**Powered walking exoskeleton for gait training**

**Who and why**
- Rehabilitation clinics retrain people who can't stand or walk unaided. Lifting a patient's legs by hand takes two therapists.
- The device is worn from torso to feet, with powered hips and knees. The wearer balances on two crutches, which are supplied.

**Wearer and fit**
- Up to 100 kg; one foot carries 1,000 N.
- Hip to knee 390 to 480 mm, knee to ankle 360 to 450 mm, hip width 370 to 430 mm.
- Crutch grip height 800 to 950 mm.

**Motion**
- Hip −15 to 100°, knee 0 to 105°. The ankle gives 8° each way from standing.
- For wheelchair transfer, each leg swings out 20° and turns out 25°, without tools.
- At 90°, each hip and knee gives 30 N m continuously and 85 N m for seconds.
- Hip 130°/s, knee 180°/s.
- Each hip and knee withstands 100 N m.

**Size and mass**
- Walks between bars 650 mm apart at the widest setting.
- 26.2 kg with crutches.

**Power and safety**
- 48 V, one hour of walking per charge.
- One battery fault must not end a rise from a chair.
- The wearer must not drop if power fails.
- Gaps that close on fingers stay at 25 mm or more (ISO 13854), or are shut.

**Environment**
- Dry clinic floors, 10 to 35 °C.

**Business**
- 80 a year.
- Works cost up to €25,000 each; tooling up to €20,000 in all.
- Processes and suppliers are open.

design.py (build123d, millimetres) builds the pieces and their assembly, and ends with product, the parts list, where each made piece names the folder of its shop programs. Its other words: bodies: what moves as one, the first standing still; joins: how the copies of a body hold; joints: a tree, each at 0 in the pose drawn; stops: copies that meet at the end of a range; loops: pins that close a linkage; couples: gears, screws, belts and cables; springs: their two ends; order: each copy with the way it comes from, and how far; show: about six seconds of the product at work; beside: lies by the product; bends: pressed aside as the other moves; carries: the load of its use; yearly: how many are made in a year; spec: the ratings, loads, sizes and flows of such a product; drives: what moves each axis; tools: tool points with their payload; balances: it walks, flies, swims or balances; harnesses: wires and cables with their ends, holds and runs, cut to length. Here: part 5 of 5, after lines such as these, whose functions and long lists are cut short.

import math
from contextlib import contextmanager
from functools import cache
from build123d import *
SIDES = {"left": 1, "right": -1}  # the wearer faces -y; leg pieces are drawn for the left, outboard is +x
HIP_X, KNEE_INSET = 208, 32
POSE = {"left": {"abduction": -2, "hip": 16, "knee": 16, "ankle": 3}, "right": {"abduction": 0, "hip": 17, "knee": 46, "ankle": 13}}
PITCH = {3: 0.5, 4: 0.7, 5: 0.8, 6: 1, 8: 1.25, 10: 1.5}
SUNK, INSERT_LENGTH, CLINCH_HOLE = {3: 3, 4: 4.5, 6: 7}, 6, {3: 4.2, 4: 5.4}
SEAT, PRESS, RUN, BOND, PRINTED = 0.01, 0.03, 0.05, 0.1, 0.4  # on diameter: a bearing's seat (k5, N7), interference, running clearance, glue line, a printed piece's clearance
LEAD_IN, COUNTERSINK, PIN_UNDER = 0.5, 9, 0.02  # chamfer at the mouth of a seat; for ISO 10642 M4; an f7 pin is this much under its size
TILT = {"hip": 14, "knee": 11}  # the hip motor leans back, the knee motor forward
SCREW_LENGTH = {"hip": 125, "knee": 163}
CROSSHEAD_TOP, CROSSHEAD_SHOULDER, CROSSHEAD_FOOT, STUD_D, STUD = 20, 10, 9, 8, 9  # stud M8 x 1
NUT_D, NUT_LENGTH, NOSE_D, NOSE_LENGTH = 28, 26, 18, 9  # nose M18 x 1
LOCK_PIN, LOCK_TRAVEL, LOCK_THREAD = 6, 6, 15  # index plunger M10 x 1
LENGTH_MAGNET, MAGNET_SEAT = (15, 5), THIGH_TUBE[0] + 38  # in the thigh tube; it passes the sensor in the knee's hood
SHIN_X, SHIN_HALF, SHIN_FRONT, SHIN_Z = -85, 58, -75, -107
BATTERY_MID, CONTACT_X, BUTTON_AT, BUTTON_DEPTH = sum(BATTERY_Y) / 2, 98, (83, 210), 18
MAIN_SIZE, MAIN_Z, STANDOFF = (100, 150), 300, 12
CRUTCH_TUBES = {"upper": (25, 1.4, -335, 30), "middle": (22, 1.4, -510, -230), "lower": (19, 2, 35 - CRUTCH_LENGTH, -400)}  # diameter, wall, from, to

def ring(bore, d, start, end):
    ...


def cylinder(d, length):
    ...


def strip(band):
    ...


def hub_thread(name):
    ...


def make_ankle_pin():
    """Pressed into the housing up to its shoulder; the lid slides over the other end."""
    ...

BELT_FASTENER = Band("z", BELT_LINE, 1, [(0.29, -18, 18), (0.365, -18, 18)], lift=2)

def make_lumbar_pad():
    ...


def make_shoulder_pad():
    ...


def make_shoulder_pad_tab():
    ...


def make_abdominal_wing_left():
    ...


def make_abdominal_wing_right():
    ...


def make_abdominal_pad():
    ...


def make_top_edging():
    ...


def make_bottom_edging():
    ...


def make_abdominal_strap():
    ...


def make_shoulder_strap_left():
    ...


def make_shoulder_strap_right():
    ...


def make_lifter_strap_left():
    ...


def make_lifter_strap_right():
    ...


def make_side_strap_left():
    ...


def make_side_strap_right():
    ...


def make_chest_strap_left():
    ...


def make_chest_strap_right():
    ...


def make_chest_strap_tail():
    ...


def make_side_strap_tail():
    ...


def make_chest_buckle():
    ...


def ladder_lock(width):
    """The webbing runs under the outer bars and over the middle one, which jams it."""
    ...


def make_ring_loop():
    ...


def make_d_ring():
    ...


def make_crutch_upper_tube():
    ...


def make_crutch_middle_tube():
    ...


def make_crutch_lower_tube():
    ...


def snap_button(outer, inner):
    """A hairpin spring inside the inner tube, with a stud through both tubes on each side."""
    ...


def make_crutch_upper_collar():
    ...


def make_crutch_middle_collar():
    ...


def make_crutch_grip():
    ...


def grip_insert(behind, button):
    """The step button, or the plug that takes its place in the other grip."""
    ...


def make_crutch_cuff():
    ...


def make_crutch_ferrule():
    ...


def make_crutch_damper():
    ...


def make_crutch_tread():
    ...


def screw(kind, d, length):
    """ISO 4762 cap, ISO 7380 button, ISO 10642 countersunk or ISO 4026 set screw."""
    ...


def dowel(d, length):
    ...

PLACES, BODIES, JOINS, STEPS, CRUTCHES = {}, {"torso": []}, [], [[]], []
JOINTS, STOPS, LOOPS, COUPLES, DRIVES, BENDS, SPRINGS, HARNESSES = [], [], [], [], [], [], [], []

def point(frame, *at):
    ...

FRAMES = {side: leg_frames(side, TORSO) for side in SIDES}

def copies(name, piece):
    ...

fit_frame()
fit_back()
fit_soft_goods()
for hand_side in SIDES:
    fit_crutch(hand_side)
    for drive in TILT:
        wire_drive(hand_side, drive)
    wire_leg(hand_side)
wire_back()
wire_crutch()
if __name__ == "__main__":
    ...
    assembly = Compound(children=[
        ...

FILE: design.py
        *copies("Abdominal wing left", make_abdominal_wing_left()),  # Abdominal wing left
        *copies("Abdominal wing right", make_abdominal_wing_right()),  # Abdominal wing right
        *copies("Lumbar pad", make_lumbar_pad()),  # Lumbar pad
        *copies("Shoulder pad", make_shoulder_pad()),  # Shoulder pad
        *copies("Shoulder pad tab", make_shoulder_pad_tab()),  # Shoulder pad tab
        *copies("Belt hook-and-loop", strip(BELT_FASTENER)),  # Belt hook-and-loop
        *copies("Abdominal pad", make_abdominal_pad()),  # Abdominal pad
        *copies("Abdominal strap", make_abdominal_strap()),  # Abdominal strap
        *copies("D-ring", make_d_ring()),  # D-ring
        *copies("Ring loop", make_ring_loop()),  # Ring loop
        *copies("Shoulder strap left", make_shoulder_strap_left()),  # Shoulder strap left
        *copies("Side strap left", make_side_strap_left()),  # Side strap left
        *copies("Chest strap left", make_chest_strap_left()),  # Chest strap left
        *copies("Ladder lock", ladder_lock(20)),  # Ladder lock
        *copies("Wide ladder lock", ladder_lock(25)),  # Wide ladder lock
        *copies("Shoulder strap right", make_shoulder_strap_right()),  # Shoulder strap right
        *copies("Side strap right", make_side_strap_right()),  # Side strap right
        *copies("Chest strap right", make_chest_strap_right()),  # Chest strap right
        *copies("Chest buckle", make_chest_buckle()),  # Chest buckle
        *copies("Chest strap tail", make_chest_strap_tail()),  # Chest strap tail
        *copies("Side strap tail", make_side_strap_tail()),  # Side strap tail
        *copies("Lifter strap left", make_lifter_strap_left()),  # Lifter strap left
        *copies("Lifter strap right", make_lifter_strap_right()),  # Lifter strap right
        *copies("Top edging", make_top_edging()),  # Top edging
        *copies("Bottom edging", make_bottom_edging()),  # Bottom edging
        *copies("Crutch upper tube", make_crutch_upper_tube()),  # Crutch upper tube
        *copies("Crutch grip", make_crutch_grip()),  # Crutch grip
        *copies("Step button", grip_insert(BUTTON_DEPTH, 2)),  # Step button
        *copies("Grip plug", grip_insert(8, 0.5)),  # Grip plug
        *copies("Spring pin 5x32", ring(3, 5, 0, 32)),  # Spring pin 5x32
        *copies("Crutch cuff", make_crutch_cuff()),  # Crutch cuff
        *copies("Crutch upper collar", make_crutch_upper_collar()),  # Crutch upper collar
        *copies("Crutch middle tube", make_crutch_middle_tube()),  # Crutch middle tube
        *copies("Crutch middle button", snap_button("upper", "middle")),  # Crutch middle button
        *copies("Crutch middle collar", make_crutch_middle_collar()),  # Crutch middle collar
        *copies("Crutch lower tube", make_crutch_lower_tube()),  # Crutch lower tube
        *copies("Crutch lower button", snap_button("middle", "lower")),  # Crutch lower button
        *copies("Crutch ferrule", make_crutch_ferrule()),  # Crutch ferrule
        *copies("Crutch damper", make_crutch_damper()),  # Crutch damper
        *copies("Crutch tread", make_crutch_tread()),  # Crutch tread
        *copies("Button screw M3x5", screw("Button", 3, 5)),  # Button screw M3x5
        *copies("Button screw M3x6", screw("Button", 3, 6)),  # Button screw M3x6
        *copies("Button screw M3x8", screw("Button", 3, 8)),  # Button screw M3x8
        *copies("Button screw M4x10", screw("Button", 4, 10)),  # Button screw M4x10
        *copies("Button screw M4x12", screw("Button", 4, 12)),  # Button screw M4x12
        *copies("Button screw M4x14", screw("Button", 4, 14)),  # Button screw M4x14
        *copies("Button screw M4x25", screw("Button", 4, 25)),  # Button screw M4x25
        *copies("Button screw M4x40", screw("Button", 4, 40)),  # Button screw M4x40
        *copies("Button screw M4x8", screw("Button", 4, 8)),  # Button screw M4x8
        *copies("Button screw M5x6", screw("Button", 5, 6)),  # Button screw M5x6
        *copies("Button screw M5x8", screw("Button", 5, 8)),  # Button screw M5x8
        *copies("Button screw M5x12", screw("Button", 5, 12)),  # Button screw M5x12
        *copies("Button screw M5x20", screw("Button", 5, 20)),  # Button screw M5x20
        *copies("Button screw M6x45", screw("Button", 6, 45)),  # Button screw M6x45

        *copies("Cap screw M3x40", screw("Cap", 3, 40)),  # Cap screw M3x40
        *copies("Cap screw M4x12", screw("Cap", 4, 12)),  # Cap screw M4x12
        *copies("Cap screw M4x20", screw("Cap", 4, 20)),  # Cap screw M4x20
        *copies("Cap screw M4x25", screw("Cap", 4, 25)),  # Cap screw M4x25
        *copies("Cap screw M5x12", screw("Cap", 5, 12)),  # Cap screw M5x12
        *copies("Cap screw M5x14", screw("Cap", 5, 14)),  # Cap screw M5x14
        *copies("Cap screw M3x12", screw("Cap", 3, 12)),  # Cap screw M3x12
        *copies("Cap screw M6x25", screw("Cap", 6, 25)),  # Cap screw M6x25
        *copies("Cap screw M6x80", screw("Cap", 6, 80)),  # Cap screw M6x80
        *copies("Countersunk screw M4x12", screw("Countersunk", 4, 12)),  # Countersunk screw M4x12
        *copies("Countersunk screw M4x14", screw("Countersunk", 4, 14)),  # Countersunk screw M4x14
        *copies("Dowel 4x10", dowel(4, 10)),  # Dowel 4x10
        *copies("Dowel 5x16", dowel(5, 16)),  # Dowel 5x16
        *copies("Dowel 5x30", dowel(5, 30)),  # Dowel 5x30
        *copies("Dowel 8x40", dowel(8, 40)),  # Dowel 8x40
        *copies("Pivot pin 8x18", dowel(8 - PIN_UNDER, 18)),  # Pivot pin 8x18
        *copies("Pivot pin 8x28", dowel(8 - PIN_UNDER, 28)),  # Pivot pin 8x28
        *copies("Ankle pin", make_ankle_pin()),  # Ankle pin
        *copies("Length magnet", cylinder(LENGTH_MAGNET[0] - BOND, LENGTH_MAGNET[1])),  # Length magnet
        *copies("Insert M3", ring(3, 4, -INSERT_LENGTH, 0)),  # Insert M3
        *copies("Insert M4", ring(4, 5, -INSERT_LENGTH, 0)),  # Insert M4
        *copies("Set screw M3x5", screw("Set", 3, 5)),  # Set screw M3x5
        *copies("Set screw M6x8", screw("Set", 6, 8)),  # Set screw M6x8
        *copies("Set screw M8x16", screw("Set", 8, 16)),  # Set screw M8x16
        *copies("Set screw M8x10", screw("Set", 8, 10)),  # Set screw M8x10
    ])


def made(material, finish, *names, **more):
    return {name: {"folder": name.lower().replace(" ", "_").replace("-", "_"), "material": material, "finish": finish, **more} for name in names}


def thread(male, d, start, end, pitch=None):
    return {"male": male, "d": d, "pitch": pitch or PITCH[d], "from": list(start), "to": list(end)}


def bought(what, material, finish, grams, *threads):
    return {"bought": what, "material": material, "finish": finish, "grams": grams, **({"threads": list(threads)} if threads else {})}


ANODISED, NYLON, CLOTH = "#1d1d20 anodised aluminium", "#242426 plastic", "#1c1c1e fabric"
MOTOR = "frameless torque motor 50 x 14, bore 26, 0.42 N m, 48 V 4.4 A"
PLUNGER, ENCODER, BRAKE = "heavy index plunger M10x1, hardened pin 6, travel 6, with rest position", "absolute magnetic ring encoder 42 x 9, bore 17 with two flats, 14 bit, SPI, 3.3 V", "spring-applied brake 1.2 N m, 48 V 7 W, bore 17 with two flats, 52 x 24"
BALL_SCREW = "ground ball screw 12 x 2 with threaded nut, thread {} long, 5.5 kN static"
COMPOSITE = "mild steel strip with sintered bronze and PTFE lining", "tin-plated steel"
PIECES = {
    **made("aluminium 7075-T6", ANODISED, "Hip case lid", "Hip case base", "Knee case lid", "Knee case base", "Hip crank", "Knee crank", "Thigh head", "Thigh tube", "Thigh sleeve", "Shank sleeve", "Thigh collar", "Shank collar",
           "Sleeve socket", "Sleeve stay", "Shin arm", "Ankle housing", "Ankle lid", "Ankle rocker", "Hip slide left", "Hip slide right", "Hip bracket left", "Hip bracket right", "Rod"),
    **made("aluminium 7075-T6", ANODISED, "Foot plate left", "Foot plate right"),
    **made("aluminium 6061-T6", ANODISED, "Motor housing", "Motor end plate", "Abduction cap", "Spring seat", "Pelvis bridge", "Spine rail", "Back plate", "Heat sink", "Strap plate", "Binding plate", "Crutch upper tube", "Crutch middle tube", "Crutch lower tube"),
    **made("aluminium 6061-T6", "#45463f anodised aluminium", "Lower plate"),
    **made("stainless steel 303", "stainless steel", "Joint shaft", "Spindle"),

    **made("alloy steel 42CrMo4", "blackened steel", "Width bar", "Long width bar", "Shank tube", "Abduction pin", "Swivel pin", "Ankle pin", "Swivel cap", "Clamp ring"),
    **made("stainless steel 304", "stainless steel", "D-ring"),
    **made("phosphor bronze", "bronze", "Crosshead", "Thrust washer"),
    **made("PA12", NYLON, "Hip motor cap", "Knee motor cap", "Ankle cowl", "Heel cup", "Tail cover", "Upper cover", "Handle", "Controller base", "Controller top", "Battery case", "Battery lid", "Battery dock left", "Battery dock right", "Terminal cover left", "Terminal cover right", "Crutch grip", "Crutch cuff", "Crutch ferrule", "Crutch upper collar", "Crutch middle collar"),
    **made("PA12", NYLON, *(f"{kind} {which} {side}" for kind in ("Hip", "Knee") for which in ("hood", "side plate") for side in SIDES)),
    **made("PA12", "#55535c plastic", "Hip cover left", "Hip cover right"),
    **made("silicone", "light grey rubber", "Key mat"),
    **made("FR4", "green", "Main board", "Driver board", "Keypad board"),
    **made("aluminium 6061-T6", ANODISED, "Shin shell"),
    **made("foam", "black foam", "Back pad", "Shin pad"),
    **made("foam", "black rubber", "Toe pad", "Heel pad"),  # firm EVA
    **made("rubber", "#96281e rubber", "Sole"),
    **made("rubber", "black rubber", "Midsole", "Stop pad"),
    **made("fabric", CLOTH, "Shin pad cover", "Thigh pad", "Hood pad", "Shoulder pad", "Shoulder pad tab", "Shin strap", "Shin strap tab", "Back pad cover", "Lumbar pad", "Abdominal pad", "Abdominal strap", "Ring loop", "Chest strap tail", "Side strap tail", "Top edging", "Bottom edging",
           *(f"{name} {side}" for name in ("Thigh strap", "Thigh strap tab", "Outer binding", "Inner binding", "Abdominal wing", "Shoulder strap", "Lifter strap", "Side strap", "Chest strap") for side in SIDES)),
    **{f"{kind.title()} ball screw": bought(BALL_SCREW.format(length), "bearing steel", "bright steel", round(0.8 * length), thread(True, STUD_D, (0, 0, 0), (0, 0, -STUD), 1)) for kind, length in SCREW_LENGTH.items()},
    **{f"{kind.title()} ball nut": bought(BALL_SCREW.format(length), "bearing steel", "grey steel", 100, thread(True, NOSE_D, (0, 0, 0), (0, 0, NOSE_LENGTH), 1)) for kind, length in SCREW_LENGTH.items()},
    "Motor stator": bought(MOTOR, "laminated silicon steel", "copper", 114),
    "Motor rotor": bought(MOTOR, "steel ring with neodymium magnets", "nickel", 49),
    "Motor encoder": bought(ENCODER, "aluminium", "black paint", 16),
    "Motor encoder disc": bought(ENCODER, "aluminium", "aluminium", 5, hub_thread("encoder")),
    "Brake": bought(BRAKE, "steel", "zinc steel", 220),
    "Brake disc": bought(BRAKE, "steel", "steel", 25, hub_thread("brake")),
    "Joint encoder": bought("absolute magnetic encoder module, on axis, 14 bit, 3.3 V", "PBT", "black plastic", 8),
    "Length sensor": bought("magnetoresistive linear position sensor 62 x 8 x 3, 3.3 V, analogue, with leads", "PBT", "black plastic", 3),
    "Display": bought("graphic LCD 128 x 32, chip on glass, I2C, 3.3 V", "glass", "#a9b39c plastic", 16),
    "Encoder magnet": {"bought": "MAGNET 6x3"},
    "Dock magnet": {"bought": "MAGNET 12x3"},
    "Length magnet": bought("neodymium disc magnet 15 x 5, N42, axial", "neodymium", "nickel", 6.6),
    **{f"Joint bearing {which} ring": bought("full-complement ball bearing 6805 2RS, 25 x 37 x 7", "bearing steel", "steel", grams) for which, grams in (("outer", 15), ("inner", 9))},
    **{f"Spindle bearing {which} ring": bought("angular contact ball bearing 71805, 25 x 37 x 7", "bearing steel", "steel", grams) for which, grams in (("outer", 14), ("inner", 8))},
    "Rod bush": bought("wrapped composite bush 8 x 10 x 8", *COMPOSITE, 1.7),
    "Ankle bush": bought("wrapped composite bush 14 x 16 x 8", *COMPOSITE, 2.8),
    "Swivel bush": bought("wrapped composite bush 16 x 18 x 12", *COMPOSITE, 4.8),
    "Slide bush": bought("wrapped composite bush 18 x 20 x 15", *COMPOSITE, 6.6),
    "Flanged bush": bought("flanged composite bush 16 x 18 x 12, flange 24", *COMPOSITE, 6.3),
    "Abduction bush": bought("flanged composite bush 20 x 23 x 11.5, flange 30", *COMPOSITE, 12),
    "Ankle spring": bought("urethane die spring 20 x 32, bore 8.5, 90 Shore A, 80 N/mm", "polyurethane rubber", "orange rubber", 12),
    "Ankle spring squeezed": bought("urethane die spring 20 x 32, bore 8.5, 90 Shore A, 80 N/mm, under load", "polyurethane rubber", "orange rubber", 12),
    "Index plunger body": bought(PLUNGER, "stainless steel", "stainless steel", 9, thread(True, 10, (0, 0, 0), (0, 0, -LOCK_THREAD), 1)),
    "Index plunger pin": bought(PLUNGER, "stainless steel", "stainless steel", 14),
    **{f"Foot sensor {side}": bought(f"force sensing films for toe and heel, cast in silicone, {side}", "silicone", "grey rubber", 22) for side in SIDES},
    "Ratchet buckle": bought("ratchet buckle for 24 mm ladder strap", "aluminium", "dark grey paint", 18, thread(False, 4, (0, 0, -3.5), (0, 0, 5))),
    "Chest buckle": bought("sternum strap clasp for 20 mm webbing", "acetal", "black plastic", 8),
    "Ladder lock": bought("ladder lock 20 mm, acetal, black", "acetal", "black plastic", 2),
    "Wide ladder lock": bought("ladder lock 25 mm, acetal, black", "acetal", "black plastic", 2.5),
    "Ladder strap": {**bought("moulded ladder strap 24 mm, teeth at 3 mm, sew-on end", "PA6", "black plastic", 6), "flexible": True},
    "Belt hook-and-loop": bought("hook and loop tape 38 mm, sew-on, both halves", "fabric", CLOTH, 2),
    **{name: bought("hook tape 38 mm, sew-on", "fabric", CLOTH, 3) for name in PLACES if "hook-and-loop" in name and "Belt" not in name},
    **{name: bought("loop tape 38 mm, sew-on", "fabric", CLOTH, 4) for name in PLACES if "loop tape" in name},
    "Rivet post": bought("post of a double-cap rivet 9 x 6", "brass", "nickel", 0.5),
    "Rivet cap": bought("cap of a double-cap rivet 9 x 6", "brass", "nickel", 0.4),
    "Cell pack": bought("lithium-ion pack 13S2P of high-drain 18650 cells, 48 V 5 Ah 30 A, with protection board, fuse and thermistor", "steel", "blue plastic", 1180),
    "Dock contacts": bought("battery blade connector, 60 V 30 A", "PBT", "black plastic", 6),
    "Brake resistor": bought("thick-film braking resistor on steel 100 x 26, 3 ohm 50 W, pulses of 1500 J", "stainless steel", "grey steel", 31),
    "Thermostat": bought("bimetal thermostat TO-220, normally closed, opens at 60 C, 48 V 0.5 A", "PBT", "black plastic", 2),
    "Stop button": bought("latching stop button M12, normally closed, 60 V 2 A", "PA6", "red plastic", 8, thread(True, 12, (0, 0, 0), (0, 0, -12), 0.75)),
    "Power button": bought("latching push switch M12, 60 V 2 A", "PA6", "black plastic", 8, thread(True, 12, (0, 0, 0), (0, 0, -12), 0.75)),
    "Cord gland": bought("cable gland M12 x 1.5, cable 3.5 to 7 mm, nylon", "PA6", "black plastic", 4, thread(True, 12, (0, 0, 0), (0, 0, -8), 1.5)),
    "Gland nut": bought("gland locknut M12 x 1.5, nylon", "PA6", "black plastic", 1, thread(False, 12, (0, 0, 0), (0, 0, 5), 1.5)),
    "Coiled cord": bought("coiled cord 4 x 0.14, coil 15 x 280", "polyurethane", "black plastic", 55),
    **{f"Shank cord {part}": bought("retractile cord 3 x AWG28, coil 9, moulded ends with JST GH sockets", "polyurethane", "black plastic", grams) for part, grams in (("head", 3), ("coil", 9), ("foot", 4))},
    "Cable clip": bought("P-clip 6.4 mm, M4", "PA6", "black plastic", 1),
    "Grommet": bought("split cable grommet, hole 16, cable 6.4", "rubber", "black rubber", 2),
    "Cable bush": bought("split strain-relief grommet, window 11 x 13.6, cable 6.4", "rubber", "black rubber", 0.7),
    "Small cable bush": bought("split strain-relief grommet, window 8 x 7, cable 2.8", "rubber", "black rubber", 0.3),
    "Cord boot": bought("ribbed strain-relief boot, hole 6, cable 3.9", "rubber", "black rubber", 1.2),
    "Step button": bought("momentary push button 16 mm, sealed, normally open, 24 V 0.1 A, with leads", "PA6", "dark grey plastic", 6),
    "Grip plug": bought("blanking plug 16 mm", "PA6", "black plastic", 2),
    "Crutch socket": bought("push-pull panel socket, 2 pins, M12 x 0.75", "brass", "nickel", 9, thread(True, 12, (0, 0, 0), (0, 0, -10), 0.75)),
    "Spring pin 5x32": bought("slotted spring pin 5 x 32, ISO 8752", "spring steel", "blackened steel", 3),
    "Panel nut": bought("panel nut M12 x 0.75", "brass", "nickel", 1.1, thread(False, 12, (0, 0, 0), (0, 0, 3), 0.75)),
    "Lead bush": bought("cable grommet bush, hole 8.5, bore 7", "rubber", "black rubber", 0.2),
    "Guide bush": bought("split cable grommet bush, hole 10, bore 8", "rubber", "black rubber", 0.4),
    "Standoff": {"bought": f"STANDOFF M3x{STANDOFF}"},
    "Clinch nut": {"bought": "CLINCH M4"},
    "Washer M4": {"bought": "ISO7089 M4"},
    "Large washer M4": bought("large washer ISO7093 M4, 12 x 1", "mild steel", "blackened steel", 0.8),
    "Spacer": bought("aluminium round spacer M4 x 10, plain, outside 8", "aluminium", "aluminium", 1),
    "Crutch damper": bought("crutch tip damper 38 mm, gel", "rubber", "orange rubber", 20),
    "Crutch tread": bought("crutch tip tread 42 mm", "rubber", "dark grey rubber", 13),
    **{f"Crutch {name} button": {**bought(f"snap button 5 mm, double ended, for {CRUTCH_TUBES[name][0]} mm tube", "spring steel", "zinc steel", 4), "flexible": True} for name in ("middle", "lower")},
    **{f"Dowel {d}x{length}": bought(f"hardened dowel pin {d} m6 x {length}, steel, ISO 8734", "hardened steel, 60 HRC", "ground steel", grams) for d, length, grams in ((4, 10, 1), (5, 16, 2.4), (5, 30, 4.6), (8, 40, 16))},
    **{f"Pivot pin {d}x{length}": bought(f"hardened ground pin {d} f7 x {length}, steel", "hardened steel, 60 HRC", "ground steel", grams) for d, length, grams in ((8, 18, 7), (8, 28, 11))},
    **{name: {"bought": f"INSERT {name.split()[-1]}x{INSERT_LENGTH}"} for name in PLACES if name.startswith("Insert")},
    **{name: {"bought": f"{standard} {name.split()[-1]}"} for kind, standard in (("Cap", "ISO4762"), ("Button", "ISO7380"), ("Countersunk", "ISO10642"), ("Set", "ISO4026")) for name in PLACES if name.startswith(kind + " screw")},
}


def gait(left_hip, left_knee, right_hip, right_knee, seconds):
    angles = {("left", "hip"): left_hip, ("left", "knee"): left_knee, ("right", "hip"): right_hip, ("right", "knee"): right_knee}
    angles.update({(side, "abduction"): POSE[side]["abduction"] for side in SIDES})
    return {"move": {f"{side} {held}": 0 for side in SIDES for held in ("rotation", "hip width", "thigh length")} | {f"{side} {kind}": angle - POSE[side][kind] for (side, kind), angle in angles.items()}, "seconds": seconds}


product = {
    "name": "Powered walking exoskeleton",
    "yearly": 80,
    "pieces": PIECES,
    "bodies": BODIES,
    "joins": JOINS,
    "joints": JOINTS,
    "stops": STOPS,
    "loops": LOOPS,
    "couples": COUPLES,
    "bends": BENDS,
    "springs": SPRINGS,
    "drives": DRIVES,
    "harnesses": HARNESSES,
    "order": STEPS[0],
    "balances": True,  # only with its wearer and his crutches; empty, it is kept on its stand
    "tools": [{"on": f"Thigh sleeve-{k}", "at": point(FRAMES[side]["thigh"], s * (SHIN_X - KNEE_INSET), 0, -370), "payload_kg": 16} for k, (side, s) in enumerate(SIDES.items(), 1)],
    "beside": CRUTCHES,  # the wearer holds the crutches
    "show": [gait(4, 6, 38, 62, 0.7), gait(-14, 8, 26, 8, 0.7), gait(8, 58, 8, 10, 0.7), gait(38, 55, 0, 8, 0.6), gait(26, 8, -14, 8, 0.7), gait(80, 90, 80, 90, 1.6), gait(*(POSE[side][kind] for side in SIDES for kind in ("hip", "knee")), 1.4)],
    "carries": [{"on": ["Foot plate left-1"], "newtons": 1000}],  # a wearer of 100 kg on one foot
    "spec": {"grams": 26200, "volts": 48, "run_hours": 1,
             "loads": [{"joint": f"left {kind}", "newton_metres": 100} for kind in TILT]},
}
